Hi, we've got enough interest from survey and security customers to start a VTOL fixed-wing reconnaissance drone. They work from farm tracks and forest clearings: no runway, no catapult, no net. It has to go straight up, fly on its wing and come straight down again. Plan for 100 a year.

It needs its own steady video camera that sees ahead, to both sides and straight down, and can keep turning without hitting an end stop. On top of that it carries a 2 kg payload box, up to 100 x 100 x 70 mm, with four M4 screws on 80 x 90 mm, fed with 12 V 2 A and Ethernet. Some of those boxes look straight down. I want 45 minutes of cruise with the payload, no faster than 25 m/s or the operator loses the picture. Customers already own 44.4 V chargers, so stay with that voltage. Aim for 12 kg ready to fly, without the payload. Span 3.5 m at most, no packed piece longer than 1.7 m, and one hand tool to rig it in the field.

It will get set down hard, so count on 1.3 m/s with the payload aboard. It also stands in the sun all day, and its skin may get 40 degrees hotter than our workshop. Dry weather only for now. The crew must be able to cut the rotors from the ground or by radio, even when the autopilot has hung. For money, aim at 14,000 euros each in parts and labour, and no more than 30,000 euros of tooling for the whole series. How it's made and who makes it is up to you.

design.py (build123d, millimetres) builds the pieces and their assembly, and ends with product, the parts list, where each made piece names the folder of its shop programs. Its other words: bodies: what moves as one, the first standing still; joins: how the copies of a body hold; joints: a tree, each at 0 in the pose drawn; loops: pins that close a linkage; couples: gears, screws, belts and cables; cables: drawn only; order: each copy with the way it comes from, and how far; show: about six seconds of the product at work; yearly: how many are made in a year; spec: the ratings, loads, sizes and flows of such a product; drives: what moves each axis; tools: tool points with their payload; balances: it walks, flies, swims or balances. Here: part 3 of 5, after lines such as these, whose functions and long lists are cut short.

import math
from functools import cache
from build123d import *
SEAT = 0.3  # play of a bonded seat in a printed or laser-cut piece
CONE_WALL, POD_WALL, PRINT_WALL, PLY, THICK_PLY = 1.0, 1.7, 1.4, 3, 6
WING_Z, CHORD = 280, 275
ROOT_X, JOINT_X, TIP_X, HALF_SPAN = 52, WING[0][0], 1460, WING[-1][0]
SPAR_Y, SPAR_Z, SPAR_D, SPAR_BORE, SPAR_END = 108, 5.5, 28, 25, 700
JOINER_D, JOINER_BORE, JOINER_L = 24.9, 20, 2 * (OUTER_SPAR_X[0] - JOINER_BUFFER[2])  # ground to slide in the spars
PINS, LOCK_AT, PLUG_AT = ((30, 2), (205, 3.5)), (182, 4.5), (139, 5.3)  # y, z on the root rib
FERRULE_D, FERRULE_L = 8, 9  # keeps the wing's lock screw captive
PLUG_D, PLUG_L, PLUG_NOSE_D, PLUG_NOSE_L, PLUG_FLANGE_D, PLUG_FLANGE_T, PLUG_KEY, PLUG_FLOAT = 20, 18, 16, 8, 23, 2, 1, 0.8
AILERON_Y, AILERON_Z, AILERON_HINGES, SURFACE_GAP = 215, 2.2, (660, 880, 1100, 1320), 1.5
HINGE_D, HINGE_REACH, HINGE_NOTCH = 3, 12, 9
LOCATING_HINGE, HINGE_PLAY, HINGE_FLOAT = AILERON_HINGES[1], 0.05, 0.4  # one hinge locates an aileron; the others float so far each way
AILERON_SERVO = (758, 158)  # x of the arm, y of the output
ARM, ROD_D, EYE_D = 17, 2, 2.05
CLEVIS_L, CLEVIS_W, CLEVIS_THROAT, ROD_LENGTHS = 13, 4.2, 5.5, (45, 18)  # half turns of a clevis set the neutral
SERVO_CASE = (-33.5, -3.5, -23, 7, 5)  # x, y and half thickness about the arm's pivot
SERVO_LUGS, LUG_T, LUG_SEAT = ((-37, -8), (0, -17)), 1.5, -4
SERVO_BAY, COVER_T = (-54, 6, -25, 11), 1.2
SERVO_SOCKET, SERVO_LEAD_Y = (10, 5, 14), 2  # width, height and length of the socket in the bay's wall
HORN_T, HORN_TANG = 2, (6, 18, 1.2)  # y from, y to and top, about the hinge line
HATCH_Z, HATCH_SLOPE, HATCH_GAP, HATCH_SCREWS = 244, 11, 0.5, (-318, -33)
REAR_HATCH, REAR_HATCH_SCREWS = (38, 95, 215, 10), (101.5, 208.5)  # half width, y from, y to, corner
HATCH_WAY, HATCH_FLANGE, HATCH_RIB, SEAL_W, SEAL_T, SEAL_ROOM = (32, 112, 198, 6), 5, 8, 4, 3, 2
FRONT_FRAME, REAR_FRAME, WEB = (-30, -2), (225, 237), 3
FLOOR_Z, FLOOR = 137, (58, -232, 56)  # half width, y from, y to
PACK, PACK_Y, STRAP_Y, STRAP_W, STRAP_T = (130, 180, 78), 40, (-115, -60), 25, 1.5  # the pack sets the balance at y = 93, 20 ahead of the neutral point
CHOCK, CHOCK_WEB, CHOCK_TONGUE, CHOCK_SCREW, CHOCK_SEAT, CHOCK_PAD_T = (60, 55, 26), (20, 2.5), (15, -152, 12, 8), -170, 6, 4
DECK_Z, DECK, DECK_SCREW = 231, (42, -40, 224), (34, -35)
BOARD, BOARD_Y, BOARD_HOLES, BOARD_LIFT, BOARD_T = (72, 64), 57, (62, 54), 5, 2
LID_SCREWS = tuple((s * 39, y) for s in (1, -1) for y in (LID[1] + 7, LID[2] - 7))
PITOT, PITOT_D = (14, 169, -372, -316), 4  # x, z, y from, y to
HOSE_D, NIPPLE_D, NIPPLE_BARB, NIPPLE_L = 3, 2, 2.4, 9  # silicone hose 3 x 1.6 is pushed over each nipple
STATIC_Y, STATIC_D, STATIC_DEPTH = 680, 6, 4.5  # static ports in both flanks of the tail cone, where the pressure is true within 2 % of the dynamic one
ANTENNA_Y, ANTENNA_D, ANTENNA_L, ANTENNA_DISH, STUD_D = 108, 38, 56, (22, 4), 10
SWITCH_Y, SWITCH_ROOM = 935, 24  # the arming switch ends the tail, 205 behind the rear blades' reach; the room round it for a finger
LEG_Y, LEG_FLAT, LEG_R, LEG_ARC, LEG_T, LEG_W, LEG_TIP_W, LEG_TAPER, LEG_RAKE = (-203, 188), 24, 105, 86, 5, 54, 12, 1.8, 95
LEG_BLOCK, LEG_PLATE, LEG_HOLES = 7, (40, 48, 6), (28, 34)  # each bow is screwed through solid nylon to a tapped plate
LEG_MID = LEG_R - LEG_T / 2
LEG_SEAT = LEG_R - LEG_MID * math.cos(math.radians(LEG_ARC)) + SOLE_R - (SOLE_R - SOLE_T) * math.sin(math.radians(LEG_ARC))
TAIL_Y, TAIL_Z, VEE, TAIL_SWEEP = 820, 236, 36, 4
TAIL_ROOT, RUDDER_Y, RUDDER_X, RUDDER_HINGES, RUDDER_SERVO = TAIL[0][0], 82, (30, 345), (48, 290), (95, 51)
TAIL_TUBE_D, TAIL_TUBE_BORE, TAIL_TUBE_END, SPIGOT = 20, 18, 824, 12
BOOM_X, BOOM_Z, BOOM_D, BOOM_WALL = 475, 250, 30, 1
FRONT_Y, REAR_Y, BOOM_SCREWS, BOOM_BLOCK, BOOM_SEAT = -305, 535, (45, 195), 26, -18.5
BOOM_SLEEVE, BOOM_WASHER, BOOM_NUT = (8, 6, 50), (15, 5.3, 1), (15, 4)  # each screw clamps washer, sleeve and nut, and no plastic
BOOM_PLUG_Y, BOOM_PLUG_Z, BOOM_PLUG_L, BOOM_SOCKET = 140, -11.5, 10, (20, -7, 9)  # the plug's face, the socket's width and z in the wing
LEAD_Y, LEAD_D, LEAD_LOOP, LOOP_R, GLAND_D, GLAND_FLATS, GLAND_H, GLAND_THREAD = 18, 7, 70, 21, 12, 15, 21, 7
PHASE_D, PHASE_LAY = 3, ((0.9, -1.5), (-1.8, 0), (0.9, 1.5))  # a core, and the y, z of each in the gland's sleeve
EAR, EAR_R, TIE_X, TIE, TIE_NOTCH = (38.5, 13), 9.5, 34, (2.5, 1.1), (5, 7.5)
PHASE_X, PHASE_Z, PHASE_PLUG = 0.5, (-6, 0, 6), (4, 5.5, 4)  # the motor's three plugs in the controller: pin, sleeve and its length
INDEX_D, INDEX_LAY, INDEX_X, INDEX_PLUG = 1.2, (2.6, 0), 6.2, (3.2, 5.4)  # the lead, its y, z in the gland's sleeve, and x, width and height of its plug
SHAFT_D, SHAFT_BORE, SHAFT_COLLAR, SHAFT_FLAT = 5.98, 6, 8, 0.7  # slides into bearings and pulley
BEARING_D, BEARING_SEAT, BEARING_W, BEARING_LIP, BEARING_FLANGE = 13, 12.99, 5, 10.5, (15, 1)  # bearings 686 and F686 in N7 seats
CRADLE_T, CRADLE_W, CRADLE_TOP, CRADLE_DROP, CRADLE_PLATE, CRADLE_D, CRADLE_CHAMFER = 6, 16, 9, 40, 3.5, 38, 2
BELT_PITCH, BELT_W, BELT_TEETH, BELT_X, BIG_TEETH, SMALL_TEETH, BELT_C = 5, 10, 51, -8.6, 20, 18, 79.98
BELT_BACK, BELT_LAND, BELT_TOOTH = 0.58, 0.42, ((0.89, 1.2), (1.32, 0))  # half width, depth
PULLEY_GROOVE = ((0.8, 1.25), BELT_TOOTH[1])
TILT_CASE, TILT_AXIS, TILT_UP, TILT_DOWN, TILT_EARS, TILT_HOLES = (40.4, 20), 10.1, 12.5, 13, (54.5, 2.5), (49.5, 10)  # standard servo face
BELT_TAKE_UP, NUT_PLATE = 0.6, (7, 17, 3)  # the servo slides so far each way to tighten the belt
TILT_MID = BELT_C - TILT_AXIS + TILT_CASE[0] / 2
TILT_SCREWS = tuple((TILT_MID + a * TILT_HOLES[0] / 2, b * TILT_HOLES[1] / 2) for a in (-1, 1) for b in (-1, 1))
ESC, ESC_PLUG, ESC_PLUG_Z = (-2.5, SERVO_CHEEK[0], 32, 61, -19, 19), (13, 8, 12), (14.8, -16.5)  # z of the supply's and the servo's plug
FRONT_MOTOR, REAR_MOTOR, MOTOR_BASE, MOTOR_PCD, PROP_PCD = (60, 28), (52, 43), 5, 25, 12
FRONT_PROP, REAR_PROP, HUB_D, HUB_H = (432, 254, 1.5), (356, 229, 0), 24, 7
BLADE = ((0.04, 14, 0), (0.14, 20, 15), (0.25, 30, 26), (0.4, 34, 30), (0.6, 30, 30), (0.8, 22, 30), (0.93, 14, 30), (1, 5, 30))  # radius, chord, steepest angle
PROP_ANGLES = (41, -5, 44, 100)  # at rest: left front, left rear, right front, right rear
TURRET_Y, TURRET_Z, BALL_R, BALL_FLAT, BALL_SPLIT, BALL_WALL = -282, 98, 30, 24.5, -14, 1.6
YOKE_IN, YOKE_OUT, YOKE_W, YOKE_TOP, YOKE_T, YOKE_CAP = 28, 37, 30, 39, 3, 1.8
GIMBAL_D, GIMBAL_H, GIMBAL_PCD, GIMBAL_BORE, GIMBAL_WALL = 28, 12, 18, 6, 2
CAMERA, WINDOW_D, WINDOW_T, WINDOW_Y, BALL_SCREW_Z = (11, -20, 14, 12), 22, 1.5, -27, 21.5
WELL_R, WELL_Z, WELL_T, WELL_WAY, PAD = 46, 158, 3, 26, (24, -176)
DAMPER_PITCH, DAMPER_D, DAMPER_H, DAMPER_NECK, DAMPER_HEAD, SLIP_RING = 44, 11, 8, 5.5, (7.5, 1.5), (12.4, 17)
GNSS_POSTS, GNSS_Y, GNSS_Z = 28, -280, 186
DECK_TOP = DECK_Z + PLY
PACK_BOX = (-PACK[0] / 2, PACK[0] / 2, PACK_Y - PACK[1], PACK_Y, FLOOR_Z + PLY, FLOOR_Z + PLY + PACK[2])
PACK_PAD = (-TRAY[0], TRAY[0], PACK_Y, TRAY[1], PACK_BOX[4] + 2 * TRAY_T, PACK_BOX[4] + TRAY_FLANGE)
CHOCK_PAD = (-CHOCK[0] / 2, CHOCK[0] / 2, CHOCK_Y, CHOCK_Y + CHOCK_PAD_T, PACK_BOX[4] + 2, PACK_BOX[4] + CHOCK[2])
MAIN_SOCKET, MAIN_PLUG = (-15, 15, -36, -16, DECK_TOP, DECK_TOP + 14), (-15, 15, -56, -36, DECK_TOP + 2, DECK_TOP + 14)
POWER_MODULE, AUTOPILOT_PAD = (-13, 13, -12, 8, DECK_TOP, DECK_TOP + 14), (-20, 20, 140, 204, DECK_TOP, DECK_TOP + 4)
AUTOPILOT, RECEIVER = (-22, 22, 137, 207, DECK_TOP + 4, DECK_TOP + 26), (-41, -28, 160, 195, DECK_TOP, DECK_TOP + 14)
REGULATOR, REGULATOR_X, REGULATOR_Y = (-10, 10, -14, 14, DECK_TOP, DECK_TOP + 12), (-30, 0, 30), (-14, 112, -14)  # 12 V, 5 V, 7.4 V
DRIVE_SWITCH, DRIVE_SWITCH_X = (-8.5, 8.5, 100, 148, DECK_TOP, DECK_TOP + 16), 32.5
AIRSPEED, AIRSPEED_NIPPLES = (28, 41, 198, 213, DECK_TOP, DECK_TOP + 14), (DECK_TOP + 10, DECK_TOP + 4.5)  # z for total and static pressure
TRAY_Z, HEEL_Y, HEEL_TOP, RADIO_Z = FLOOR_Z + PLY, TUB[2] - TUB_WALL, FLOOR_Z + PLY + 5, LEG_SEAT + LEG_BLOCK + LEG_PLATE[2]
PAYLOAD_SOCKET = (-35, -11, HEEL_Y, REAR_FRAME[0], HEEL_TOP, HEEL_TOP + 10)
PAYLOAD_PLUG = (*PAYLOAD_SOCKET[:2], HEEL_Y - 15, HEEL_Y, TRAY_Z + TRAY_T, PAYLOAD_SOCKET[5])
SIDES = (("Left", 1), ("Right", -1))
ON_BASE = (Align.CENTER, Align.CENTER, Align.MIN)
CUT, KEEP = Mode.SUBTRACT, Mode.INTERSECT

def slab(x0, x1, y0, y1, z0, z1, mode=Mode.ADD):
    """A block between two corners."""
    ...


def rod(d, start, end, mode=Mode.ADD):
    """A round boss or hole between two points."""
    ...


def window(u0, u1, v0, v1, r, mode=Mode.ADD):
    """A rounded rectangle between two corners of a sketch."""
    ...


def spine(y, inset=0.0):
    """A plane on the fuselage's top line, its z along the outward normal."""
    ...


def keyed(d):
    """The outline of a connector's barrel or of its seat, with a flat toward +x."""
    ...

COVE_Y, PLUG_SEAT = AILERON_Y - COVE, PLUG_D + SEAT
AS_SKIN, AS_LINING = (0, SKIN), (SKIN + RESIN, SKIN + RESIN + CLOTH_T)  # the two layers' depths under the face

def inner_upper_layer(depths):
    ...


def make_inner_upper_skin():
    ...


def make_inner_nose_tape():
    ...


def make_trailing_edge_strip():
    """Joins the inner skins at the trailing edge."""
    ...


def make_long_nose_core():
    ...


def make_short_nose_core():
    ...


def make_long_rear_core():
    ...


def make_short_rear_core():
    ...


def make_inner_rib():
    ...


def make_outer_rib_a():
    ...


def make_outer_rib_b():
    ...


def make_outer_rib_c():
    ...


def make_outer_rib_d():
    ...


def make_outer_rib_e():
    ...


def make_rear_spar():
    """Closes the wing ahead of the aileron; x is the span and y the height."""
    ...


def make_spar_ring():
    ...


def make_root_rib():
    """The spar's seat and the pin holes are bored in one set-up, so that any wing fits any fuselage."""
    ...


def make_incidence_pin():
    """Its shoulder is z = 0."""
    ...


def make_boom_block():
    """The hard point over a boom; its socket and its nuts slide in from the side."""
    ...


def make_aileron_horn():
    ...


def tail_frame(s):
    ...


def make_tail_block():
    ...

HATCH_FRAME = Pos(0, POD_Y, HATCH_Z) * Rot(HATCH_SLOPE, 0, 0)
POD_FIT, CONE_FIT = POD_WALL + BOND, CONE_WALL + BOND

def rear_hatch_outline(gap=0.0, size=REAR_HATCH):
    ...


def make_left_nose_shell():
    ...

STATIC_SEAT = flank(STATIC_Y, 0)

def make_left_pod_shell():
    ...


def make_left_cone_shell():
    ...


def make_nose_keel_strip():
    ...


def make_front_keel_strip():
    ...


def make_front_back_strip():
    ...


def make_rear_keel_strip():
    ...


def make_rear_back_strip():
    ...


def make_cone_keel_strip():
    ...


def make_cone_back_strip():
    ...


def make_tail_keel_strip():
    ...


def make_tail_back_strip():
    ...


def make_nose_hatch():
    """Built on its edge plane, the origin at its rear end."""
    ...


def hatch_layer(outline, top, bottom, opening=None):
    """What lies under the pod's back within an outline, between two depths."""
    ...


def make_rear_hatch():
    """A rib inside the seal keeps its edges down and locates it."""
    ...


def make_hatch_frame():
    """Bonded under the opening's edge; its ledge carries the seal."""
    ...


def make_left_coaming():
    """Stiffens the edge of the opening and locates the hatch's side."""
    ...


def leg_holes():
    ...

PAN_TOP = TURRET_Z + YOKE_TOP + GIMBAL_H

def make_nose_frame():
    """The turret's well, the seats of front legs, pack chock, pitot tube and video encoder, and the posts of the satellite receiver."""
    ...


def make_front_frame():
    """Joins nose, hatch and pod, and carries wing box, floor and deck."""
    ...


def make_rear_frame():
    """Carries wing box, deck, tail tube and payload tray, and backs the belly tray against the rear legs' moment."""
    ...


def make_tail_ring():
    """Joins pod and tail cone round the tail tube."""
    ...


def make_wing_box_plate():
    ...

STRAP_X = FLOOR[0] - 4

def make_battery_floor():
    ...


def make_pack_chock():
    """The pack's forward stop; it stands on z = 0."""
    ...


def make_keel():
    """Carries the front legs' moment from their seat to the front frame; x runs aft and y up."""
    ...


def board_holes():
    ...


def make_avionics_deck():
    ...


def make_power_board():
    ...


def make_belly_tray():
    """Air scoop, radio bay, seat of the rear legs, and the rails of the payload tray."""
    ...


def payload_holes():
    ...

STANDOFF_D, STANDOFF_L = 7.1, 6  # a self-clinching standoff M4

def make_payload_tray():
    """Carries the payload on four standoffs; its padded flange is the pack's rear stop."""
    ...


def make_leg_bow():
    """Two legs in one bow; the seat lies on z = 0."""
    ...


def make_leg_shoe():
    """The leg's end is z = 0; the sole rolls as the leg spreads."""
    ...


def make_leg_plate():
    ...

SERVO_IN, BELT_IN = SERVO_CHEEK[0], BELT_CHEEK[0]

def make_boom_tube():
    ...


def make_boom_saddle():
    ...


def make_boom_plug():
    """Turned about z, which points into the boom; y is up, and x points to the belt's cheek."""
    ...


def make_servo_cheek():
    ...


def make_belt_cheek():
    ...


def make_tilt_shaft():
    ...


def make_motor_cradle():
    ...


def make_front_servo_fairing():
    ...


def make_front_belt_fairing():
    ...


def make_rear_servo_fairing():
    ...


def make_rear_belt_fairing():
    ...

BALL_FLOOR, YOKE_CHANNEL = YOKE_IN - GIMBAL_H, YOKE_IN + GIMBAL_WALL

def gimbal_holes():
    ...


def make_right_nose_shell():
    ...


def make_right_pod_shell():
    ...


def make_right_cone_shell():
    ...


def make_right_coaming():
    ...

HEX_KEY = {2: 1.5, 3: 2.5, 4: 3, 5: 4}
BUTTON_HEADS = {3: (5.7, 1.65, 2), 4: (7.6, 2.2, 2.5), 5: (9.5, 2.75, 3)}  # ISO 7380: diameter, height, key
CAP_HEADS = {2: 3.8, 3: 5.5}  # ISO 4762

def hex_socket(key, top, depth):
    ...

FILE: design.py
@cache
def make_cap_screw(d, length):
    with BuildPart() as screw:
        rod(CAP_HEADS[d], (0, 0, 0), (0, 0, d))
        rod(d, (0, 0, 0), (0, 0, -length))
        hex_socket(HEX_KEY[d], d, d / 2)
    return screw.part


@cache
def make_button_screw(d, length):
    head, high, key = BUTTON_HEADS[d]
    with BuildPart() as screw:
        with BuildSketch(Plane.XZ):
            with BuildLine():
                Polyline((0.2 * head, high), (0, high), (0, -length), (d / 2, -length), (d / 2, 0), (head / 2, 0), (head / 2, 0.15 * high))
                RadiusArc((head / 2, 0.15 * high), (0.2 * head, high), -0.6 * head)
            make_face()
        revolve(axis=Axis.Z)
        hex_socket(key, high, 0.6 * high)
    return screw.part


@cache
def make_tapping_screw():
    with BuildPart() as screw:
        with BuildSketch(Plane.XZ):
            Polygon((0, -9.5), (0.2, -9.5), (1.1, -7.7), (1.1, 0), (2.1, 0), (2.1, 1.1), (1.4, 1.8), (0, 1.8), align=None)
        revolve(axis=Axis.Z)
        slab(-1, 1, -0.2, 0.2, 0.9, 2, CUT)
        slab(-0.2, 0.2, -1, 1, 0.9, 2, CUT)
    return screw.part


SET_SCREW = (5, 8)


def make_set_screw():
    d, length = SET_SCREW
    with BuildPart() as screw:
        rod(d, (0, 0, 0), (0, 0, -length))
        chamfer(screw.edges().group_by(Axis.Z)[0], 0.6)
        hex_socket(d / 2, 0, 3.1)
    return screw.part


LOCK_SHANK, LOCK_THREAD = THICK_PLY + FERRULE_L, 7


def make_thumb_screw():
    """Its shank is thinner than its thread, so that it stays in the ferrule."""
    with BuildPart() as screw:
        rod(20, (0, 0, 7.5), (0, 0, 12.5))
        chamfer(screw.edges().filter_by(GeomType.CIRCLE), 0.5)
        with Locations((0, 0, 10)), PolarLocations(10, 36):
            Box(0.6, 0.6, 5, rotation=(0, 0, 45), mode=CUT)
        rod(10, (0, 0, 0), (0, 0, 8))
        rod(3.8, (0, 0, 0), (0, 0, -LOCK_SHANK))
        rod(5, (0, 0, -LOCK_SHANK), (0, 0, -LOCK_SHANK - LOCK_THREAD))
    return screw.part


def make_ferrule():
    """The screw's thread is turned through its narrow end, and then runs free."""
    with BuildPart() as ferrule:
        rod(12, (0, 0, 0), (0, 0, -FERRULE_L))
        rod(FERRULE_D, (0, 0, 0), (0, 0, THICK_PLY - 0.2))
        Hole(5 / 2)
        rod(5.6, (0, 0, 3 - FERRULE_L), (0, 0, THICK_PLY), CUT)
    return ferrule.part


@cache
def make_sleeve(d, bore, length):
    """A tube, spacer, insert, bearing ring or rod along z."""
    with BuildPart() as sleeve:
        rod(d, (0, 0, 0), (0, 0, length))
        if bore:
            rod(bore, (0, 0, 0), (0, 0, length), CUT)
    return sleeve.part


def make_plate_nut(size, d, spots):
    with BuildPart() as nut:
        Box(*size, align=ON_BASE)
        fillet(nut.edges().filter_by(Axis.Z), 1)
        with Locations(*spots):
            Hole(d / 2)
    return nut.part


def make_clevis():
    """Its pin lies along x, and its rod leaves along y."""
    with BuildPart() as clevis:
        slab(-CLEVIS_W / 2, CLEVIS_W / 2, -2.4, CLEVIS_THROAT + 1.5, -2, 2)
        fillet(clevis.edges().filter_by(Axis.X).group_by(Axis.Y)[0], 1.9)
        rod(3.8, (0, CLEVIS_THROAT, 0), (0, CLEVIS_L, 0))
        slab(-HORN_T / 2 - 0.1, HORN_T / 2 + 0.1, -3, CLEVIS_THROAT, -3, 3, CUT)
        rod(ROD_D, (0, 0, 0), (0, CLEVIS_L, 0), CUT)
        rod(EYE_D, (-CLEVIS_W, 0, 0), (CLEVIS_W, 0, 0), CUT)
    return clevis.part


CLIP = (1.5, 4, 0.4)  # DIN 6799: groove, outside, thickness

def make_clevis_pin():
    half, (groove, _, thick) = CLEVIS_W / 2, CLIP
    with BuildPart() as pin:
        rod(3.5, (half, 0, 0), (half + 0.7, 0, 0))
        rod(ROD_D, (half, 0, 0), (-half, 0, 0))
        rod(groove, (-half, 0, 0), (-half - thick - 0.05, 0, 0))
        rod(ROD_D, (-half - thick - 0.05, 0, 0), (-half - 1.3, 0, 0))
    return pin.part


def make_clip(size):
    groove, outside, thick = size
    with BuildPart() as clip:
        rod(outside, (0, 0, 0), (0, 0, thick))
        Hole(groove / 2)
        slab(0, outside, -0.43 * groove, 0.43 * groove, 0, thick, CUT)
    return clip.part


def make_insert(d, length):
    return make_sleeve(d + 1, d, -length)


@cache
def make_dowel(d, length):
    with BuildPart() as dowel:
        rod(d, (0, 0, 0), (0, 0, length))
        chamfer(dowel.edges().filter_by(GeomType.CIRCLE), d / 10)
    return dowel.part


@cache
def make_spring_pin(d, length):
    """ISO 8752 as fitted, its slot toward +x."""
    with BuildPart() as pin:
        rod(d, (0, 0, 0), (0, 0, length))
        chamfer(pin.edges().filter_by(GeomType.CIRCLE), d / 10)
        Hole(0.3 * d)
        slab(0, d, -0.06 * d, 0.06 * d, 0, length, CUT)
    return pin.part


def make_nut(d, flats, high, collar=0.0):
    with BuildPart() as nut:
        with BuildSketch():
            RegularPolygon(flats / 2, 6, major_radius=False)
        extrude(amount=high)
        if collar:
            rod(flats - 0.3, (0, 0, high), (0, 0, high + collar))
        Hole(d / 2)
    return nut.part


def make_connector(length, nose, flange):
    """A blind-mate plug: its face is z = 0, its flange lies so far behind that, and its leads leave below."""
    barrel, tip = keyed(PLUG_D), keyed(PLUG_NOSE_D)
    with BuildPart() as plug:
        rod(PLUG_NOSE_D, (0, 0, 0), (0, 0, nose))
        chamfer(plug.edges().group_by(Axis.Z)[-1], 2 * PLUG_FLOAT)
        extrude(tip, amount=nose, mode=KEEP)
        extrude(barrel, amount=-length)
        rod(PLUG_FLANGE_D, (0, 0, -flange), (0, 0, -flange - PLUG_FLANGE_T))
    return plug.part


SOCKET_THREAD = (-THICK_PLY - PLUG_FLANGE_T, -THICK_PLY - PLUG_FLANGE_T - 8)


def make_root_socket():
    """Takes the wing's plug from outside; the harness plug is screwed on from inside."""
    barrel, mouth = keyed(PLUG_D), keyed(PLUG_NOSE_D + 0.2)
    with BuildPart() as socket:
        extrude(barrel, amount=-THICK_PLY)
        rod(PLUG_FLANGE_D, (0, 0, -THICK_PLY), (0, 0, SOCKET_THREAD[0]))
        rod(PLUG_D, (0, 0, SOCKET_THREAD[0]), (0, 0, SOCKET_THREAD[1]))
        extrude(mouth, amount=-PLUG_NOSE_L - 0.5, mode=CUT)
    return socket.part


HARNESS_SHELL = (-9, 9, -14, 9, -35, -20)  # x aft, y up and z outward, in the socket's frame


def make_harness_plug():
    with BuildPart() as plug:
        slab(*HARNESS_SHELL)
        fillet(plug.edges().filter_by(Axis.Y), 2)
        rod(PLUG_D + 4, (0, 0, HARNESS_SHELL[5]), (0, 0, SOCKET_THREAD[0] - 1.5))
        rod(PLUG_D, (0, 0, SOCKET_THREAD[1]), (0, 0, 0), CUT)
    return plug.part


def make_boom_socket():
    """Its leads leave at the side."""
    (width, z0, z1), mouth = BOOM_SOCKET, keyed(PLUG_NOSE_D + 0.2)
    with BuildPart() as socket:
        Box(width, BOOM_BLOCK - 2, z1 - z0, align=ON_BASE)
        extrude(mouth, amount=PLUG_NOSE_L + 0.5, mode=CUT)
    return socket.part


def make_cable_gland():
    """Its sealing ring bears on z = 0."""
    with BuildPart() as gland:
        rod(GLAND_D, (0, 0, -GLAND_THREAD), (0, 0, GLAND_H - 4))
        rod(GLAND_FLATS, (0, 0, 0), (0, 0, 1))
        for z, high in ((1, 4), (7, 9)):
            with BuildSketch(Plane.XY.offset(z)):
                RegularPolygon(GLAND_FLATS / 2, 6, major_radius=False)
            extrude(amount=high)
        rod(GLAND_FLATS - 0.4, (0, 0, GLAND_H - 5), (0, 0, GLAND_H))
        fillet(gland.edges().group_by(Axis.Z)[-1], 3)
        Hole(LEAD_D / 2)
    return gland.part


def make_phase_plug():
    """The controller's face is z = 0."""
    pin, sleeve, length = PHASE_PLUG
    with BuildPart() as plug:
        rod(sleeve, (0, 0, 0), (0, 0, length))
        rod(pin, (0, 0, 0), (0, 0, -PLUG_DEPTH))
    return plug.part


LEAD_Z = -CRADLE_DROP - PHASE_D / 2


def make_lead_tie():
    """In the cradle's frame: round the ear's notches and the lead."""
    (width, thick), top = TIE, CRADLE_PLATE - CRADLE_DROP
    half = TIE_NOTCH[1] - math.sqrt(TIE_NOTCH[0] ** 2 - width ** 2) / 2
    with BuildPart() as tie:
        with BuildSketch(Plane.YZ.offset(TIE_X)):
            for more, mode in ((thick, Mode.ADD), (0, CUT)):
                with Locations((0, LEAD_Z)):
                    SlotOverall(2 * (half + more), PHASE_D + 2 * more, mode=mode)
                    Rectangle(2 * (half + more), top + more - LEAD_Z, align=(Align.CENTER, Align.MIN), mode=mode)
        extrude(amount=width / 2, both=True)
        slab(TIE_X - 2.3, TIE_X + 2.3, -2.3, 2.3, top + thick, top + 4)
    return tie.part


SERVO_PLUG, PLUG_DEPTH = (8, 2.7, 14), 8  # the three-pole servo plug, and how deep a small plug sits


def make_servo_plug():
    """Its leads leave along +x; the socket's mouth is x = 0."""
    width, high, length = SERVO_PLUG
    with BuildPart() as plug:
        slab(-PLUG_DEPTH, length - PLUG_DEPTH, -width / 2, width / 2, -high / 2, high / 2)
    return plug.part


def make_servo_socket():
    width, high, length = SERVO_SOCKET
    with BuildPart() as socket:
        slab(-length, 0, -width / 2, width / 2, -high / 2, high / 2)
        slab(-PLUG_DEPTH, 0, -SERVO_PLUG[0] / 2, SERVO_PLUG[0] / 2, -SERVO_PLUG[1] / 2, SERVO_PLUG[1] / 2, CUT)
    return socket.part


ESC_X = (ESC[0] + ESC[1]) / 2


def controller_nose():
    with BuildSketch(Plane.XZ.offset(-ESC[3])) as nose:
        with Locations((ESC_X, ESC_PLUG_Z[0])):
            SlotOverall(ESC_PLUG[0] - 2, ESC_PLUG[1] - 2)
    return nose.sketch


def index_plug_body(proud, mode=Mode.ADD):
    """The index sensor's plug, or its socket, as a feature of the piece being built."""
    width, high = INDEX_PLUG
    slab(INDEX_X - width / 2, INDEX_X + width / 2, ESC[2] - proud, ESC[2] + PLUG_DEPTH, -high / 2, high / 2, mode)


def make_speed_controller():
    """In the fork's frame; the supply and the tilt servo plug into its rear end, and the motor and its index sensor into its front."""
    nose, (width, high, _) = controller_nose(), SERVO_PLUG
    with BuildPart() as controller:
        slab(*ESC)
        fillet(controller.edges().filter_by(Axis.X).group_by(Axis.Y)[0], 2)
        extrude(nose, amount=PLUG_DEPTH, mode=CUT)
        slab(ESC_X - width / 2, ESC_X + width / 2, ESC[3] - PLUG_DEPTH, ESC[3], ESC_PLUG_Z[1] - high / 2, ESC_PLUG_Z[1] + high / 2, CUT)
        for z in PHASE_Z:
            rod(PHASE_PLUG[0], (PHASE_X, ESC[2], z), (PHASE_X, ESC[2] + PLUG_DEPTH, z), CUT)
        index_plug_body(0, CUT)
    return controller.part


def make_index_plug():
    with BuildPart() as plug:
        index_plug_body(PHASE_PLUG[2])
    return plug.part


def make_controller_plug():
    nose = controller_nose()
    with BuildPart() as plug:
        with BuildSketch(Plane.XZ.offset(-ESC[3])):
            with Locations((ESC_X, ESC_PLUG_Z[0])):
                SlotOverall(*ESC_PLUG[:2])
        extrude(amount=-ESC_PLUG[2])
        extrude(nose, amount=PLUG_DEPTH)
    return plug.part


def make_hinge_leaf(way, play=HINGE_PLAY):
    """The pin lies along x; the fixed leaf (-1) forks round the moving one (1)."""
    with BuildPart() as leaf:
        rod(HINGE_D, (0, 0, 0), (0, way * HINGE_REACH, 0))
        if way < 0:
            gap = 0.6 + play
            rod(4, (-gap - 0.85, 0, 0), (gap + 0.85, 0, 0))
            rod(4.2, (-gap, 0, 0), (gap, 0, 0), CUT)
            rod(1, (-gap, 0, 0), (gap, 0, 0))
        else:
            rod(4.2, (-HINGE_D, 0, 0), (HINGE_D, 0, 0), CUT)
            rod(4, (-0.6, 0, 0), (0.6, 0, 0))
            slab(-0.6, 0.6, 1, 3, -1, 1)
            rod(1.06, (-1, 0, 0), (1, 0, 0), CUT)
    return leaf.part


def make_wing_servo_case():
    x0, x1, y0, y1, half = SERVO_CASE
    with BuildPart() as case:
        slab(x0, x1, y0, y1, -half, half)
        fillet(case.edges().filter_by(Axis.Z), 1.5)
        with BuildSketch(Plane.XY.offset(-LUG_T / 2)):
            for (x, y), root in zip(SERVO_LUGS, (x0 + 4, x1 - 4)):
                with Locations(((x + root) / 2, y)):
                    SlotCenterToCenter(abs(x - root), 6)
                with Locations((x, y)):
                    Circle(1.2, mode=CUT)
        extrude(amount=LUG_T)
        rod(4.1, (x1 - 4, 0, 0), (x1, 0, 0), CUT)
    return case.part


def make_wing_servo_output():
    with BuildPart() as output:
        with BuildSketch(Plane.YZ.offset(-1)):
            Circle(3.5)
            with Locations((0, -ARM / 2)):
                SlotCenterToCenter(ARM, 5.5, rotation=90)
            with Locations((0, -ARM)):
                Circle(EYE_D / 2, mode=CUT)
        extrude(amount=2)
        rod(4, (SERVO_CASE[1] - 3.9, 0, 0), (0, 0, 0))
    return output.part


TILT_TOP = SERVO_IN - TILT_UP
SPLINE_D, SPLINE_X, PULLEY_WEB = 5.9, (BELT_X, TILT_TOP + 3), 1.2  # 25-tooth servo spline


def make_tilt_servo_case():
    """In the fork's frame."""
    (length, width), (ears, ear_t) = TILT_CASE, TILT_EARS
    with BuildPart() as case:
        slab(TILT_TOP, SERVO_IN + TILT_DOWN, TILT_MID - length / 2, TILT_MID + length / 2, -width / 2, width / 2)
        fillet(case.edges().filter_by(Axis.X), 1.5)
        slab(SERVO_IN - ear_t, SERVO_IN, TILT_MID - ears / 2, TILT_MID + ears / 2, 1 - width / 2, width / 2 - 1)
        rod(12, (TILT_TOP - 1.5, BELT_C, 0), (TILT_TOP, BELT_C, 0))
        rod(SPLINE_D + 0.1, (TILT_TOP - 1.5, BELT_C, 0), (SPLINE_X[1] + 0.1, BELT_C, 0), CUT)
        for y, z in TILT_SCREWS:
            rod(3 + 2 * BELT_TAKE_UP, (SERVO_IN - ear_t, y, z), (SERVO_IN, y, z), CUT)
    return case.part


def make_tilt_servo_output():
    with BuildPart() as output:
        rod(SPLINE_D, (SPLINE_X[0], 0, 0), (SPLINE_X[1], 0, 0))
        rod(3, (SPLINE_X[0], 0, 0), (SPLINE_X[0] + 6.5, 0, 0), CUT)
    return output.part


BIG_R, SMALL_R = (teeth * BELT_PITCH / (2 * math.pi) for teeth in (BIG_TEETH, SMALL_TEETH))
BELT_LEAN = math.asin((BIG_R - SMALL_R) / BELT_C)
BELT_RUN = BELT_C * math.cos(BELT_LEAN)


def belt_point(s, h):
    """The point s along the belt from the top of the big pulley, and h outside the pitch line."""
    a, wrap = BELT_LEAN, SMALL_R * (math.pi - 2 * BELT_LEAN)
    if s < BELT_RUN:
        return (BIG_R + h) * math.sin(a) + s * math.cos(a), (BIG_R + h) * math.cos(a) - s * math.sin(a)
    if (s := s - BELT_RUN) < wrap:
        turn = math.pi / 2 - a - s / SMALL_R
        return BELT_C + (SMALL_R + h) * math.cos(turn), (SMALL_R + h) * math.sin(turn)
    if (s := s - wrap) < BELT_RUN:
        return BELT_C + (SMALL_R + h) * math.sin(a) - s * math.cos(a), -(SMALL_R + h) * math.cos(a) - s * math.sin(a)
    turn = a - math.pi / 2 - (s - BELT_RUN) / BIG_R
    return (BIG_R + h) * math.cos(turn), (BIG_R + h) * math.sin(turn)


def make_timing_belt():
    tooth = [(way * u, -BELT_LAND - depth) for way in (-1, 1) for u, depth in BELT_TOOTH[::way]]
    inside = [belt_point((k + 0.5) * BELT_PITCH + u, h) for k in range(BELT_TEETH) for u, h in tooth]
    (y0, z0), (y1, z1) = belt_point(0, BELT_BACK), belt_point(BELT_RUN, BELT_BACK)
    with BuildPart() as belt:
        with BuildSketch(Plane.YZ.offset(BELT_X)):
            with BuildLine():
                Line((y0, -z0), (y1, -z1))
                ThreePointArc((y1, -z1), (BELT_C + SMALL_R + BELT_BACK, 0), (y1, z1))
                Line((y1, z1), (y0, z0))
                ThreePointArc((y0, z0), (-BIG_R - BELT_BACK, 0), (y0, -z0))
            make_face()
            Polygon(*inside[::-1], align=None, mode=CUT)
        extrude(amount=BELT_W / 2, both=True)
    return belt.part


def pulley_outline(teeth, radius, first_groove):
    (floor, depth), (mouth, _) = PULLEY_GROOVE
    groove = [(0.5, -mouth), (0.5, mouth), (0, mouth), (-depth, floor), (-depth, -floor), (0, -mouth)]
    with BuildSketch(Plane.YZ.offset(BELT_X)) as outline:
        Circle(radius - BELT_LAND)
        with PolarLocations(radius - BELT_LAND, teeth, math.degrees(first_groove)):
            Polygon(*groove, align=None, mode=CUT)
    return outline.sketch


def make_big_pulley():
    outline = pulley_outline(BIG_TEETH, BIG_R, math.pi / 2 - BELT_LEAN + math.pi / BIG_TEETH)
    with BuildPart() as pulley:
        extrude(outline, amount=BELT_W / 2 + 0.2, both=True)
        rod(SHAFT_COLLAR, (BELT_IN + BEARING_FLANGE[1], 0, 0), (BELT_X, 0, 0))
        rod(SHAFT_BORE, (BELT_IN, 0, 0), (0, 0, 0), CUT)
        rod(SET_SCREW[0], (BELT_X, 0, 0), (BELT_X, 0, BIG_R), CUT)
    return pulley.part


def make_small_pulley():
    outline = pulley_outline(SMALL_TEETH, SMALL_R, math.pi / 2 - BELT_LEAN + (BELT_RUN - BELT_PITCH / 2) / SMALL_R)
    with BuildPart() as pulley:
        extrude(outline, amount=BELT_W / 2 + 0.3, both=True)
        for way in (1, -1):
            rod(32, (BELT_X + way * (BELT_W / 2 + 0.3), 0, 0), (BELT_X + way * (BELT_W / 2 + 0.8), 0, 0))
        rod(13, (TILT_TOP - 2.2, 0, 0), (0, 0, 0), CUT)
        rod(SPLINE_D, (BELT_X, 0, 0), (0, 0, 0), CUT)
        rod(3.2, (BELT_IN, 0, 0), (0, 0, 0), CUT)
        rod(18, (BELT_IN, 0, 0), (BELT_X - PULLEY_WEB, 0, 0), CUT)
    return pulley.part


def make_flanged_ring():
    """The outer ring of bearing F686; its flange starts at z = 0."""
    with BuildPart() as ring:
        rod(BEARING_D, (0, 0, 0), (0, 0, BEARING_W))
        rod(BEARING_FLANGE[0], (0, 0, 0), (0, 0, BEARING_FLANGE[1]))
        Hole(8.3 / 2)
    return ring.part


MOTOR_HOLES, PROP_HOLES, PROP_THREAD = [(MOTOR_PCD / 2 * x, MOTOR_PCD / 2 * y) for x, y in ((1, 0), (0, 1), (-1, 0), (0, -1))], (PROP_PCD / 2, -PROP_PCD / 2), 6


def make_motor_base(size):
    d, high = size
    with BuildPart() as base:
        with BuildSketch():
            Circle(d / 2 - 2)
            with PolarLocations(d / 2 - 2, 4):
                Circle(d / 9, mode=CUT)
        extrude(amount=MOTOR_BASE)
        rod(20, (0, 0, 0), (0, 0, high - PROP_THREAD - 1.5))
        Hole(10.2 / 2)
        with Locations(*MOTOR_HOLES):
            Cylinder(3 / 2, 2 * MOTOR_BASE, mode=CUT)
    return base.part


def make_motor_windings(size):
    d, high = size
    with BuildPart() as stator:
        rod(d - 7, (0, 0, MOTOR_BASE + 1.5), (0, 0, high - PROP_THREAD - 1.5))
        Hole(20 / 2)
        with PolarLocations(d / 2 - 7, 12):
            Box(12, 2, 2 * high, mode=CUT)
    return stator.part


def make_motor_bell(size):
    d, high = size
    with BuildPart() as bell:
        rod(d, (0, 0, MOTOR_BASE + 0.5), (0, 0, high - 1))
        chamfer(bell.edges().group_by(Axis.Z)[-1], 1.5)
        rod(d - 6.5, (0, 0, 0), (0, 0, high - 3), CUT)
        with BuildSketch(Plane.XY.offset(high)):
            with PolarLocations(d / 4 + 3.5, 6, 30):
                RectangleRounded(d / 2 - 16, 10, 2)
        extrude(amount=-4, mode=CUT)
        rod(20, (0, 0, high - PROP_THREAD - 1), (0, 0, high))
        rod(10, (0, 0, 0.5), (0, 0, high))
        rod(4, (0, 0, high), (0, 0, high + 5))
        for x in PROP_HOLES:
            rod(3, (x, 0, high - PROP_THREAD), (x, 0, high), CUT)
    return bell.part


def make_propeller(size, hand):
    d, pitch, cone = size

    def section(share, chord, steepest):
        r = share * d / 2
        twist = hand * min(math.degrees(math.atan(pitch / (2 * math.pi * r))), steepest)
        at = Pos(r, 0, HUB_H / 2 + r * math.tan(math.radians(cone))) * Rot(twist, 0, 0)
        return at * Wire([Edge.make_ellipse(chord / 2, max(chord * 0.045, 3 - 14 * share), Plane.YZ)])

    blade = Solid.make_loft([section(*row) for row in BLADE])
    with BuildPart() as propeller:
        rod(HUB_D, (0, 0, 0), (0, 0, HUB_H))
        add([blade, blade.rotate(Axis.Z, 180)])
        Hole(4.05 / 2)
        with Locations(*[(x, 0) for x in PROP_HOLES]):
            Hole(3.2 / 2)
    return propeller.part


GIMBAL_FACE = 3.5


def make_gimbal_stator():
    with BuildPart() as stator:
        rod(GIMBAL_D, (0, 0, 0), (0, 0, GIMBAL_FACE))
        rod(GIMBAL_D - 6, (0, 0, 0), (0, 0, GIMBAL_H - GIMBAL_FACE - 0.5))
        Hole(GIMBAL_BORE / 2)
        with Locations(*gimbal_holes()):
            Cylinder(2 / 2, 2 * GIMBAL_FACE + 1, mode=CUT)
    return stator.part


def make_gimbal_rotor():
    """Its mounting face is z = 0."""
    with BuildPart() as rotor:
        rod(GIMBAL_D, (0, 0, 0), (0, 0, GIMBAL_H - GIMBAL_FACE - 0.2))
        rod(GIMBAL_D - 5.8, (0, 0, GIMBAL_FACE + 0.4), (0, 0, GIMBAL_H), CUT)
        Hole(GIMBAL_BORE / 2)
        with Locations(*gimbal_holes()):
            Hole(2 / 2)
    return rotor.part


def make_camera():
    half, y0, y1, high = CAMERA
    with BuildPart() as camera:
        slab(-half, half, -10, y1, -high, high)
        fillet(camera.edges().filter_by(Axis.Y), 1)
        rod(17, (0, y0, 0), (0, -10, 0))
        rod(12, (0, y0, 0), (0, y0 + 1, 0), CUT)
    return camera.part


def make_module(box, r=2.0):
    """A cased unit between the corners of its box."""
    with BuildPart() as module:
        slab(*box)
        fillet(module.edges().filter_by(Axis.Z), r)
    return module.part


def main_nose(gap=0.0):
    with BuildSketch(Plane.XZ.offset(-MAIN_PLUG[3])) as nose:
        window(MAIN_PLUG[0] + 3 - gap, MAIN_PLUG[1] - 3 + gap, MAIN_PLUG[4] + 2 - gap, MAIN_PLUG[5] - 2 + gap, 3)
    return nose.sketch


def make_main_socket():
    nose = main_nose(0.05)
    with BuildPart() as socket:
        add(make_module(MAIN_SOCKET))
        extrude(nose, amount=-10.2, mode=CUT)
    return socket.part


def make_main_plug():
    nose = main_nose()
    with BuildPart() as plug:
        add(make_module(MAIN_PLUG))
        extrude(nose, amount=-10)
    return plug.part


def payload_nose(gap=0.0):
    x0, x1, y, _, z0, z1 = PAYLOAD_SOCKET
    with BuildSketch(Plane.XZ.offset(-y)) as nose:
        window(x0 + 2 - gap, x1 - 2 + gap, z0 + 2 - gap, z1 - 2 + gap, 1.5)
    return nose.sketch


def make_payload_socket():
    nose = payload_nose(0.1)
    with BuildPart() as socket:
        add(make_module(PAYLOAD_SOCKET, 1))
        extrude(nose, amount=-PLUG_DEPTH - 0.5, mode=CUT)
    return socket.part


def make_payload_plug():
    nose = payload_nose()
    with BuildPart() as plug:
        add(make_module(PAYLOAD_PLUG, 1))
        extrude(nose, amount=-PLUG_DEPTH)
        chamfer(plug.faces().sort_by(Axis.Y)[-1].edges(), PLUG_FLOAT)
    return plug.part


def make_hatch_seal():
    """Drawn at its free thickness."""
    ledge = POD_FIT + SEAL_ROOM
    return hatch_layer(rear_hatch_outline(SEAT + SEAL_W, HATCH_WAY), ledge - SEAL_T, ledge, rear_hatch_outline(SEAT, HATCH_WAY))


def make_damper():
    """A hollow ball between two necks; it stands on z = 0."""
    (head, head_t), neck, ball, mid = DAMPER_HEAD, DAMPER_NECK / 2, DAMPER_D / 2, DAMPER_H / 2
    end = [(ball - 1.5, mid), (neck, mid), (neck, mid + GIMBAL_WALL), (head / 2, mid + GIMBAL_WALL), (neck, mid + GIMBAL_WALL + head_t), (1.5, mid + GIMBAL_WALL + head_t), (1.5, mid - 1)]
    upper, lower = ([(r, mid + way * z) for r, z in end] for way in (1, -1))
    with BuildPart() as damper:
        with BuildSketch(Plane.XZ):
            with BuildLine():
                Polyline(*upper)
                ThreePointArc(upper[-1], (ball - 1.2, mid), lower[-1])
                Polyline(*lower)
                ThreePointArc(lower[0], (ball, mid), upper[0])
            make_face()
        revolve(axis=Axis.Z)
    return damper.part


def make_slip_ring_stator():
    d, high = SLIP_RING
    with BuildPart() as stator:
        rod(d, (0, 0, 0), (0, 0, high))
        rod(4.6, (0, 0, 0), (0, 0, 4), CUT)
    return stator.part


def make_slip_ring_rotor():
    """Its stem carries the leads down the pan motor's hollow shaft, whose rotor turns it."""
    foot = -GIMBAL_WALL - GIMBAL_H
    with BuildPart() as rotor:
        rod(4.5, (0, 0, foot), (0, 0, 3.9))
        rod(GIMBAL_BORE - 0.1, (0, 0, foot), (0, 0, foot + GIMBAL_FACE))
    return rotor.part


def make_battery_strap():
    """Round the pack and under the floor, through its notches."""
    _, half, _, _, bottom, top = PACK_BOX
    t = STRAP_T
    inner = [(STRAP_X, FLOOR_Z), (STRAP_X + 0.1, bottom - t), (half, bottom - 0.1), (half, top)]
    outer = [(STRAP_X + t, FLOOR_Z - t), (STRAP_X + t, bottom - 2 * t), (half + t, bottom - t), (half + t, top + t)]
    with BuildPart() as strap:
        with BuildSketch(Plane.XZ):
            for side, mode in ((outer, Mode.ADD), (inner, CUT)):
                Polygon(*side, *[(-x, z) for x, z in side[::-1]], align=None, mode=mode)
        extrude(amount=STRAP_W / 2, both=True)
    return strap.part


def make_satellite_receiver():
    with BuildPart() as receiver:
        rod(44, (0, 0, 0), (0, 0, 12))
        fillet(receiver.edges().group_by(Axis.Z)[-1], 4)
        with BuildSketch():
            SlotCenterToCenter(2 * GNSS_POSTS, 8)
            with GridLocations(2 * GNSS_POSTS, 0, 2, 1):
                Circle(2.4 / 2, mode=CUT)
        extrude(amount=2)
    return receiver.part


STUD_L = 9


def make_antenna():
    with BuildPart() as antenna:
        rod(ANTENNA_D, (0, 0, 0), (0, 0, -ANTENNA_L))
        fillet(antenna.edges().group_by(Axis.Z)[0], 7)
        rod(ANTENNA_DISH[0], (0, 0, -ANTENNA_L), (0, 0, ANTENNA_DISH[1] - ANTENNA_L), CUT)
        rod(STUD_D, (0, 0, 0), (0, 0, STUD_L))
    return antenna.part


def make_arming_switch():
    with BuildPart() as switch:
        rod(14, (0, 0, 0), (0, 0, -2))
        rod(8, (0, 0, 0), (0, 0, -3.5))
        rod(STUD_D, (0, 0, 0), (0, 0, STUD_L))
        rod(8, (0, 0, 0), (0, 0, 17))
    return switch.part


def nipple(root, way):
    """A barbed nipple for a hose, as features of the piece being built."""
    with Locations(Plane(root, z_dir=way).location):
        Cylinder(NIPPLE_D / 2, NIPPLE_L - 3, align=ON_BASE)
    with Locations(Plane(root, z_dir=way).offset(NIPPLE_L - 3).location):
        Cone(NIPPLE_BARB / 2, NIPPLE_D / 2 - 0.2, 3, align=ON_BASE)
    rod(1, root, Vector(root) + Vector(way) * NIPPLE_L, CUT)


def make_pitot_tube():
    """Its mouth is z = 0; the nipple stands free behind the nose frame's block."""
    length = PITOT[3] - PITOT[2]
    with BuildPart() as pitot:
        rod(PITOT_D, (0, 0, 0), (0, 0, length))
        nipple((0, 0, length), (0, 0, 1))
        rod(2, (0, 0, 0), (0, 0, length - 2), CUT)
        Hole(1 / 2)
    return pitot.part


def make_static_port(ways):
    """The skin's outer face is z = 0. It is bonded in from inside, with a nipple aft (1) or forward (-1) along x."""
    flange = -CONE_WALL - 0.45
    with BuildPart() as port:
        rod(STATIC_D, (0, 0, 0), (0, 0, -STATIC_DEPTH - 2.5))
        rod(STATIC_D + 3, (0, 0, flange), (0, 0, flange - 0.8))
        for way in ways:
            nipple((way * (STATIC_D / 2 - 0.5), 0, -STATIC_DEPTH), (way, 0, 0))
            rod(1, (0, 0, -STATIC_DEPTH), (way * STATIC_D, 0, -STATIC_DEPTH), CUT)
        rod(1.5, (0, 0, 0), (0, 0, -STATIC_DEPTH - 1), CUT)
    return port.part


AIRSPEED_X = (AIRSPEED[0] + AIRSPEED[1]) / 2


def make_airspeed_sensor():
    with BuildPart() as sensor:
        add(make_module(AIRSPEED))
        for z in AIRSPEED_NIPPLES:
            nipple((AIRSPEED_X, AIRSPEED[2], z), (0, -1, 0))
    return sensor.part


# ================================================================ where the copies stand
X, Y, Z = Vector(1, 0, 0), Vector(0, 1, 0), Vector(0, 0, 1)
SIGNS = [s for _, s in SIDES]


def aim(point, way):
    """A place at this point with its z along that way."""
    return Plane(point, z_dir=way).location


def point(frame, *xyz):
    return [round(v, 3) for v in (frame * Pos(*xyz)).position]


def heading(frame, way):
    return [round(v, 5) for v in (frame * Pos(way)).position - frame.position]


HERE, WINGS, BOOMS = Location(), Pos(0, 0, WING_Z), [Pos(s * BOOM_X, 0, BOOM_Z) for s in SIGNS]


def both_wings(x0, x1):
    """Places on both sides for a straight piece that is built in the left wing, from x0 to x1."""
    return [WINGS, WINGS * Pos(-x0 - x1, 0, 0)]


def across(spots, thickness, frame=WINGS):
    """Places on both sides for a flat piece whose inner face is so far from the middle."""
    return [frame * Plane.YZ.offset(x if s > 0 else -x - thickness).location for s in SIGNS for x in spots]


def spanwise(x, *spots):
    """Places on both sides at these y, z of the wing, pointing to the tip."""
    return [WINGS * aim((s * x, y, z), s * X) for s in SIGNS for y, z in spots]


def at_root(s, x_dir, z_dir):
    """A place for a half of a root connector."""
    return WINGS * Plane((s * ROOT_X, *PLUG_AT), x_dir=x_dir, z_dir=z_dir).location


SPAR_AT, FLIP = (SPAR_Y, SPAR_Z), Rot(180, 0, 0)
BOOM_SEATS = [at * Pos(0, y, BOOM_SEAT) for at in BOOMS for y in BOOM_SCREWS]
REAR_SPARS = [WINGS * Plane.XZ.offset(-COVE_Y).location, WINGS * Plane((0, COVE_Y - THICK_PLY, 0), x_dir=-X, z_dir=Y).location]
TAILS = [tail_frame(s) for s in SIGNS]

# Control surfaces: name, frame, side, hinge line, hinges, servo, travel
SURFACES = [*((f"{side.lower()} aileron", WINGS, s, (AILERON_Y, AILERON_Z), AILERON_HINGES, AILERON_SERVO, 20) for side, s in SIDES),
            *((f"{side.lower()} ruddervator", tail_frame(s), s, (RUDDER_Y, 0), RUDDER_HINGES, RUDDER_SERVO, 25) for side, s in SIDES)]
HINGES, FLOATING_HINGES = ([frame * Pos(s * x, *line) for _, frame, s, line, hinges, *_ in SURFACES for x in hinges if (frame is WINGS and x != LOCATING_HINGE) == floats]
                           for floats in (False, True))
SERVOS = [(frame * Pos(s * x, y, z), s) for _, frame, s, (_, z), _, (x, y), _ in SURFACES]
SERVO_CASES = [at * Rot(0, 90 - 90 * s, 0) for at, s in SERVOS]
SERVO_ARMS = [at * Rot(0, 0, 90 - 90 * s) for at, s in SERVOS]
SERVO_SCREWS = [at * Pos(s * x, y, LUG_SEAT) * Rot(180, 0, 0) for at, s in SERVOS for x, y in SERVO_LUGS]
SERVO_SOCKETS = [at * Pos(SERVO_BAY[0] + 2, SERVO_LEAD_Y, 0) for at in SERVO_CASES]
LINKS = [(at * Pos(0, 0, -ARM), line[0] - servo[1]) for (at, _), (*_, line, _, servo, _) in zip(SERVOS, SURFACES)]
PUSHRODS = [at * aim((0, (length - ROD_LENGTHS[k // 2]) / 2, 0), Y) for k, (at, length) in enumerate(LINKS)]
EYES = [at * Pos(0, y, 0) for at, length in LINKS for y in (0, length)]
CLEVISES = [at * Rot(0, 0, 180 * (k % 2)) for k, at in enumerate(EYES)]
HORNS = [WINGS * Pos(s * AILERON_SERVO[0], AILERON_Y, AILERON_Z) * Plane.YZ.offset(-HORN_T / 2).location for s in SIGNS]

# Tilt heads: left front, left rear, right front, right rear. A rear fork is a front one turned over.
HEAD_NAMES = [f"{side.lower()} {end}" for side, _ in SIDES for end in ("front", "rear")]
PIVOTS = [boom * Pos(0, y, 0) for boom in BOOMS for y in (FRONT_Y, REAR_Y)]
FORKS = [at * Rot(180 * (k % 2), 0, 0) for k, at in enumerate(PIVOTS)]
MOTORS = [at * Pos(0, 0, -CRADLE_DROP) * Rot(180, 0, 45) for at in PIVOTS]
ROTORS = [at * Pos(0, 0, -CRADLE_DROP) * Rot(0, 0, angle) * Rot(180, 0, 0) for at, angle in zip(PIVOTS, PROP_ANGLES)]
PROPS = [at * Pos(0, 0, (FRONT_MOTOR, REAR_MOTOR)[k % 2][1]) for k, at in enumerate(ROTORS)]
TILT_BEARINGS = [at * aim((x, 0, 0), way) for at in FORKS for x, way in ((SERVO_IN, X), (BELT_IN + BEARING_FLANGE[1], -X))]
TILT_OUTPUTS = [at * Pos(0, BELT_C, 0) for at in FORKS]
NUT_PLATES = [at * Plane.YZ.offset(SERVO_IN - TILT_EARS[1] - NUT_PLATE[2]).location * Pos(y, 0) for at in FORKS for y, _ in TILT_SCREWS[::2]]
NUT_HOLES = [(0, z) for _, z in TILT_SCREWS[:2]]

TURRET = Pos(0, TURRET_Y, TURRET_Z) * Rot(0, 0, 180)
PLATE_TOP = Pos(0, TURRET_Y, PAN_TOP + GIMBAL_WALL)
GIMBAL_STATORS = [Pos(0, TURRET_Y, PAN_TOP) * Rot(0, 180, 0), TURRET * Plane((YOKE_IN, 0, 0), x_dir=-Y, z_dir=-X).location]
GIMBAL_ROTORS = [TURRET * Pos(0, 0, YOKE_TOP), TURRET * Plane.YZ.offset(BALL_FLOOR).location]
TURRET_BEARING = TURRET * aim((-YOKE_IN, 0, 0), -X)


def gimbal_screws(face, wall):
    return [face * Pos(u, v, -wall) * Rot(180, 0, 0) for u, v in gimbal_holes()]


HATCH_SEATS = [spine(y).location for y in (*HATCH_SCREWS, *REAR_HATCH_SCREWS)]
LEG_SEATS = [Pos(0, y, LEG_SEAT) for y in LEG_Y]
LEG_ENDS = [at * Pos(s * LEG_FLAT, LEG_RAKE, -LEG_R) * Rot(0, s * LEG_ARC, 0) * Pos(0, 0, LEG_MID) * Rot(0, -s * 90, 0) for at in LEG_SEATS for s in SIGNS]
CHOCK_AT = Pos(0, CHOCK_SCREW, FLOOR_Z)
STATIC_PORTS = [Plane(at, x_dir=Y - normal * normal.Y, z_dir=normal).location
                for at, normal in ([Vector(s * x, y, z) for x, y, z in (STATIC_SEAT.origin, STATIC_SEAT.z_dir)] for s in SIGNS)]
SWITCH_AT = aim((0, SWITCH_Y, TAIL_Z), -Y)
REGULATORS = [Pos(x, y, 0) for x, y in zip(REGULATOR_X, REGULATOR_Y)]
LID_SEATS = [Pos(x, y, LEG_SEAT) for x, y in LID_SCREWS]
DECK_SEATS = [Pos(s * DECK_SCREW[0], DECK_SCREW[1], DECK_Z) for s in SIGNS]
BOARD_SEATS = [Pos(x, BOARD_Y + y, DECK_TOP) for x, y in board_holes()]
BOARD_TOP = DECK_TOP + BOARD_LIFT + BOARD_T

if __name__ == "__main__":
    inner_upper_skin, inner_rib, rear_spar, spar_ring = make_inner_upper_skin(), make_inner_rib(), make_rear_spar(), make_spar_ring()

    rib_a, rib_b, rib_c, rib_d, rib_e = make_outer_rib_a(), make_outer_rib_b(), make_outer_rib_c(), make_outer_rib_d(), make_outer_rib_e()
    long_nose_core, short_nose_core, long_rear_core, short_rear_core = make_long_nose_core(), make_short_nose_core(), make_long_rear_core(), make_short_rear_core()
    inner_nose_tape, edge_strip, leg_bow, leg_plate = make_inner_nose_tape(), make_trailing_edge_strip(), make_leg_bow(), make_leg_plate()
    root_rib, boom_block, horn, box_plate = make_root_rib(), make_boom_block(), make_aileron_horn(), make_wing_box_plate()
    boom_tube, saddle, boom_plug = make_boom_tube(), make_boom_saddle(), make_boom_plug()
    servo_cheek, belt_cheek, tilt_shaft, cradle = make_servo_cheek(), make_belt_cheek(), make_tilt_shaft(), make_motor_cradle()
    front_servo_fairing, front_belt_fairing = make_front_servo_fairing(), make_front_belt_fairing()
    rear_servo_fairing, rear_belt_fairing = make_rear_servo_fairing(), make_rear_belt_fairing()
    fixed_leaf, moving_leaf, clevis, clevis_pin, clip, jam_nut = make_hinge_leaf(-1), make_hinge_leaf(1), make_clevis(), make_clevis_pin(), make_clip(CLIP), make_nut(ROD_D, 4, 1.6)
    servo_case, servo_output, tilt_case, tilt_output = make_wing_servo_case(), make_wing_servo_output(), make_tilt_servo_case(), make_tilt_servo_output()
    servo_plug, servo_socket, nut_plate = make_servo_plug(), make_servo_socket(), make_plate_nut(NUT_PLATE, 3, NUT_HOLES)
    belt, big_pulley, small_pulley, set_screw, thumb_screw = make_timing_belt(), make_big_pulley(), make_small_pulley(), make_set_screw(), make_thumb_screw()
    front_base, front_windings, front_bell = make_motor_base(FRONT_MOTOR), make_motor_windings(FRONT_MOTOR), make_motor_bell(FRONT_MOTOR)
    rear_base, rear_windings, rear_bell = make_motor_base(REAR_MOTOR), make_motor_windings(REAR_MOTOR), make_motor_bell(REAR_MOTOR)
    controller, stator, rotor, lock_nut, panel_nut = make_speed_controller(), make_gimbal_stator(), make_gimbal_rotor(), make_nut(3, 5.5, 2.4, 1.6), make_nut(STUD_D, 16, 5)
    boom_nut, floating_leaf, upper_lining = make_plate_nut((BOOM_NUT[0], *BOOM_NUT), 5, [(0, 0)]), make_hinge_leaf(-1, HINGE_FLOAT), inner_upper_layer(AS_LINING)
    leg_shoe, incidence_pin, gland, phase_plug, lead_tie, damper = make_leg_shoe(), make_incidence_pin(), make_cable_gland(), make_phase_plug(), make_lead_tie(), make_damper()
    assembly = Compound(children=[
        HERE * make_front_frame(),  # Front frame-1
        HERE * make_rear_frame(),  # Rear frame-1
        HERE * make_nose_frame(),  # Nose frame-1
        HERE * make_tail_ring(),  # Tail ring-1
        HERE * make_tail_block(),  # Tail block-1
        HERE * make_belly_tray(),  # Belly tray-1
        HERE * make_left_nose_shell(),  # Left nose shell-1
        HERE * make_right_nose_shell(),  # Right nose shell-1
        HERE * make_left_pod_shell(),  # Left pod shell-1
        HERE * make_right_pod_shell(),  # Right pod shell-1
        HERE * make_left_cone_shell(),  # Left cone shell-1
        HERE * make_right_cone_shell(),  # Right cone shell-1
        HERE * make_nose_keel_strip(),  # Nose keel strip-1
        HERE * make_front_keel_strip(),  # Front keel strip-1
        HERE * make_front_back_strip(),  # Front back strip-1
        HERE * make_rear_keel_strip(),  # Rear keel strip-1
        HERE * make_rear_back_strip(),  # Rear back strip-1
        HERE * make_cone_keel_strip(),  # Cone keel strip-1
        HERE * make_cone_back_strip(),  # Cone back strip-1
        HERE * make_tail_keel_strip(),  # Tail keel strip-1
        HERE * make_tail_back_strip(),  # Tail back strip-1
        HERE * make_left_coaming(),  # Left coaming-1
        HERE * make_right_coaming(),  # Right coaming-1
        HATCH_FRAME * make_nose_hatch(),  # Nose hatch-1
        HERE * make_rear_hatch(),  # Rear hatch-1
        HERE * make_hatch_frame(),  # Hatch frame-1
        HERE * make_hatch_seal(),  # Hatch seal-1
        *[at * Pos(0, 0, -POD_FIT - SEAT) * make_insert(4, 6) for at in HATCH_SEATS],  # Hatch insert
        *[at * make_button_screw(4, 10) for at in HATCH_SEATS],  # Hatch screw
        *[at * box_plate for at in across([ROOT_X - THICK_PLY], THICK_PLY, HERE)],  # Wing box plate
        WINGS * aim((-ROOT_X, *SPAR_AT), X) * make_sleeve(SPAR_D, SPAR_BORE, 2 * ROOT_X),  # Centre sleeve-1
        WINGS * aim((-JOINER_L / 2, *SPAR_AT), X) * make_sleeve(JOINER_D, JOINER_BORE, JOINER_L),  # Wing joiner-1
        *[at_root(s, Y, s * X) * make_root_socket() for s in SIGNS],  # Root socket
        *[at_root(s, s * Y, s * X) * make_harness_plug() for s in SIGNS],  # Harness plug
        *[at * make_ferrule() for at in spanwise(ROOT_X - THICK_PLY, LOCK_AT)],  # Lock ferrule
        *[at * FLIP * thumb_screw for at in spanwise(ROOT_X - LOCK_SHANK, LOCK_AT)],  # Wing lock screw
        aim((0, REAR_FRAME[0], TAIL_Z), Y) * make_sleeve(TAIL_TUBE_D, TAIL_TUBE_BORE, TAIL_TUBE_END - REAR_FRAME[0]),  # Tail tube-1
        *[at * leg_bow for at in LEG_SEATS],  # Leg bow
        *[at * Pos(0, 0, LEG_BLOCK) * leg_plate for at in LEG_SEATS],  # Leg plate
        *[at * Pos(u, v, -LEG_T) * FLIP * make_button_screw(4, 20) for at in LEG_SEATS for u, v in leg_holes()],  # Leg screw
        *[at * leg_shoe for at in LEG_ENDS],  # Leg shoe
        Pos(0, 0, FLOOR_Z) * make_battery_floor(),  # Battery floor-1
        *[at * make_keel() for at in across([PAD[0] + SEAT / 2], THICK_PLY, HERE)],  # Keel
        HERE * make_module(PACK_BOX, 5),  # Battery-1
        *[Pos(0, y, 0) * make_battery_strap() for y in STRAP_Y],  # Battery strap
        Pos(0, 0, TRAY_Z) * make_pack_chock(),  # Pack chock-1
        HERE * make_module(CHOCK_PAD, 0.5),  # Chock pad-1
        CHOCK_AT * make_insert(4, 6),  # Chock insert-1
        CHOCK_AT * Pos(0, 0, PLY + CHOCK_SEAT) * make_button_screw(4, 16),  # Chock screw-1
        Pos(0, 0, TRAY_Z) * make_payload_tray(),  # Payload tray-1
        HERE * make_module(PACK_PAD, 0.5),  # Pack pad-1
        *[Pos(x, y, TRAY_Z) * make_sleeve(STANDOFF_D, 4, STANDOFF_L) for x, y in payload_holes()],  # Payload standoff
        HERE * make_payload_plug(),  # Payload plug-1
        Pos(0, 0, DECK_Z) * make_avionics_deck(),  # Avionics deck-1
        *[at * make_insert(3, 5) for at in DECK_SEATS],  # Deck insert
        *[at * Pos(0, 0, PLY) * make_cap_screw(3, 8) for at in DECK_SEATS],  # Deck screw
        Pos(0, BOARD_Y, DECK_TOP + BOARD_LIFT) * make_power_board(),  # Power board-1
        *[at * make_sleeve(6, 3.2, BOARD_LIFT) for at in BOARD_SEATS],  # Board spacer
        *[at * Pos(0, 0, -PLY) * FLIP * make_button_screw(3, 16) for at in BOARD_SEATS],  # Board screw
        *[at * Pos(0, 0, BOARD_LIFT + BOARD_T) * lock_nut for at in BOARD_SEATS],  # Board nut
        HERE * make_main_socket(),  # Main socket-1
        HERE * make_main_plug(),  # Main plug-1
        HERE * make_module(POWER_MODULE),  # Power module-1
        REGULATORS[0] * make_module(REGULATOR),  # Payload regulator-1
        REGULATORS[1] * make_module(REGULATOR),  # Autopilot regulator-1
        REGULATORS[2] * make_module(REGULATOR),  # Servo regulator-1
        *[Pos(s * DRIVE_SWITCH_X, 0, 0) * make_module(DRIVE_SWITCH) for s in SIGNS],  # Drive switch
        HERE * make_payload_socket(),  # Payload socket-1
        HERE * make_module(AUTOPILOT_PAD),  # Autopilot pad-1
        HERE * make_module(AUTOPILOT, 4),  # Autopilot-1
        HERE * make_module(RECEIVER),  # Command receiver-1
        Pos(0, GNSS_Y, GNSS_Z) * make_satellite_receiver(),  # Satellite receiver-1
        *[Pos(s * GNSS_POSTS, GNSS_Y, GNSS_Z + 2) * make_tapping_screw() for s in SIGNS],  # Receiver screw
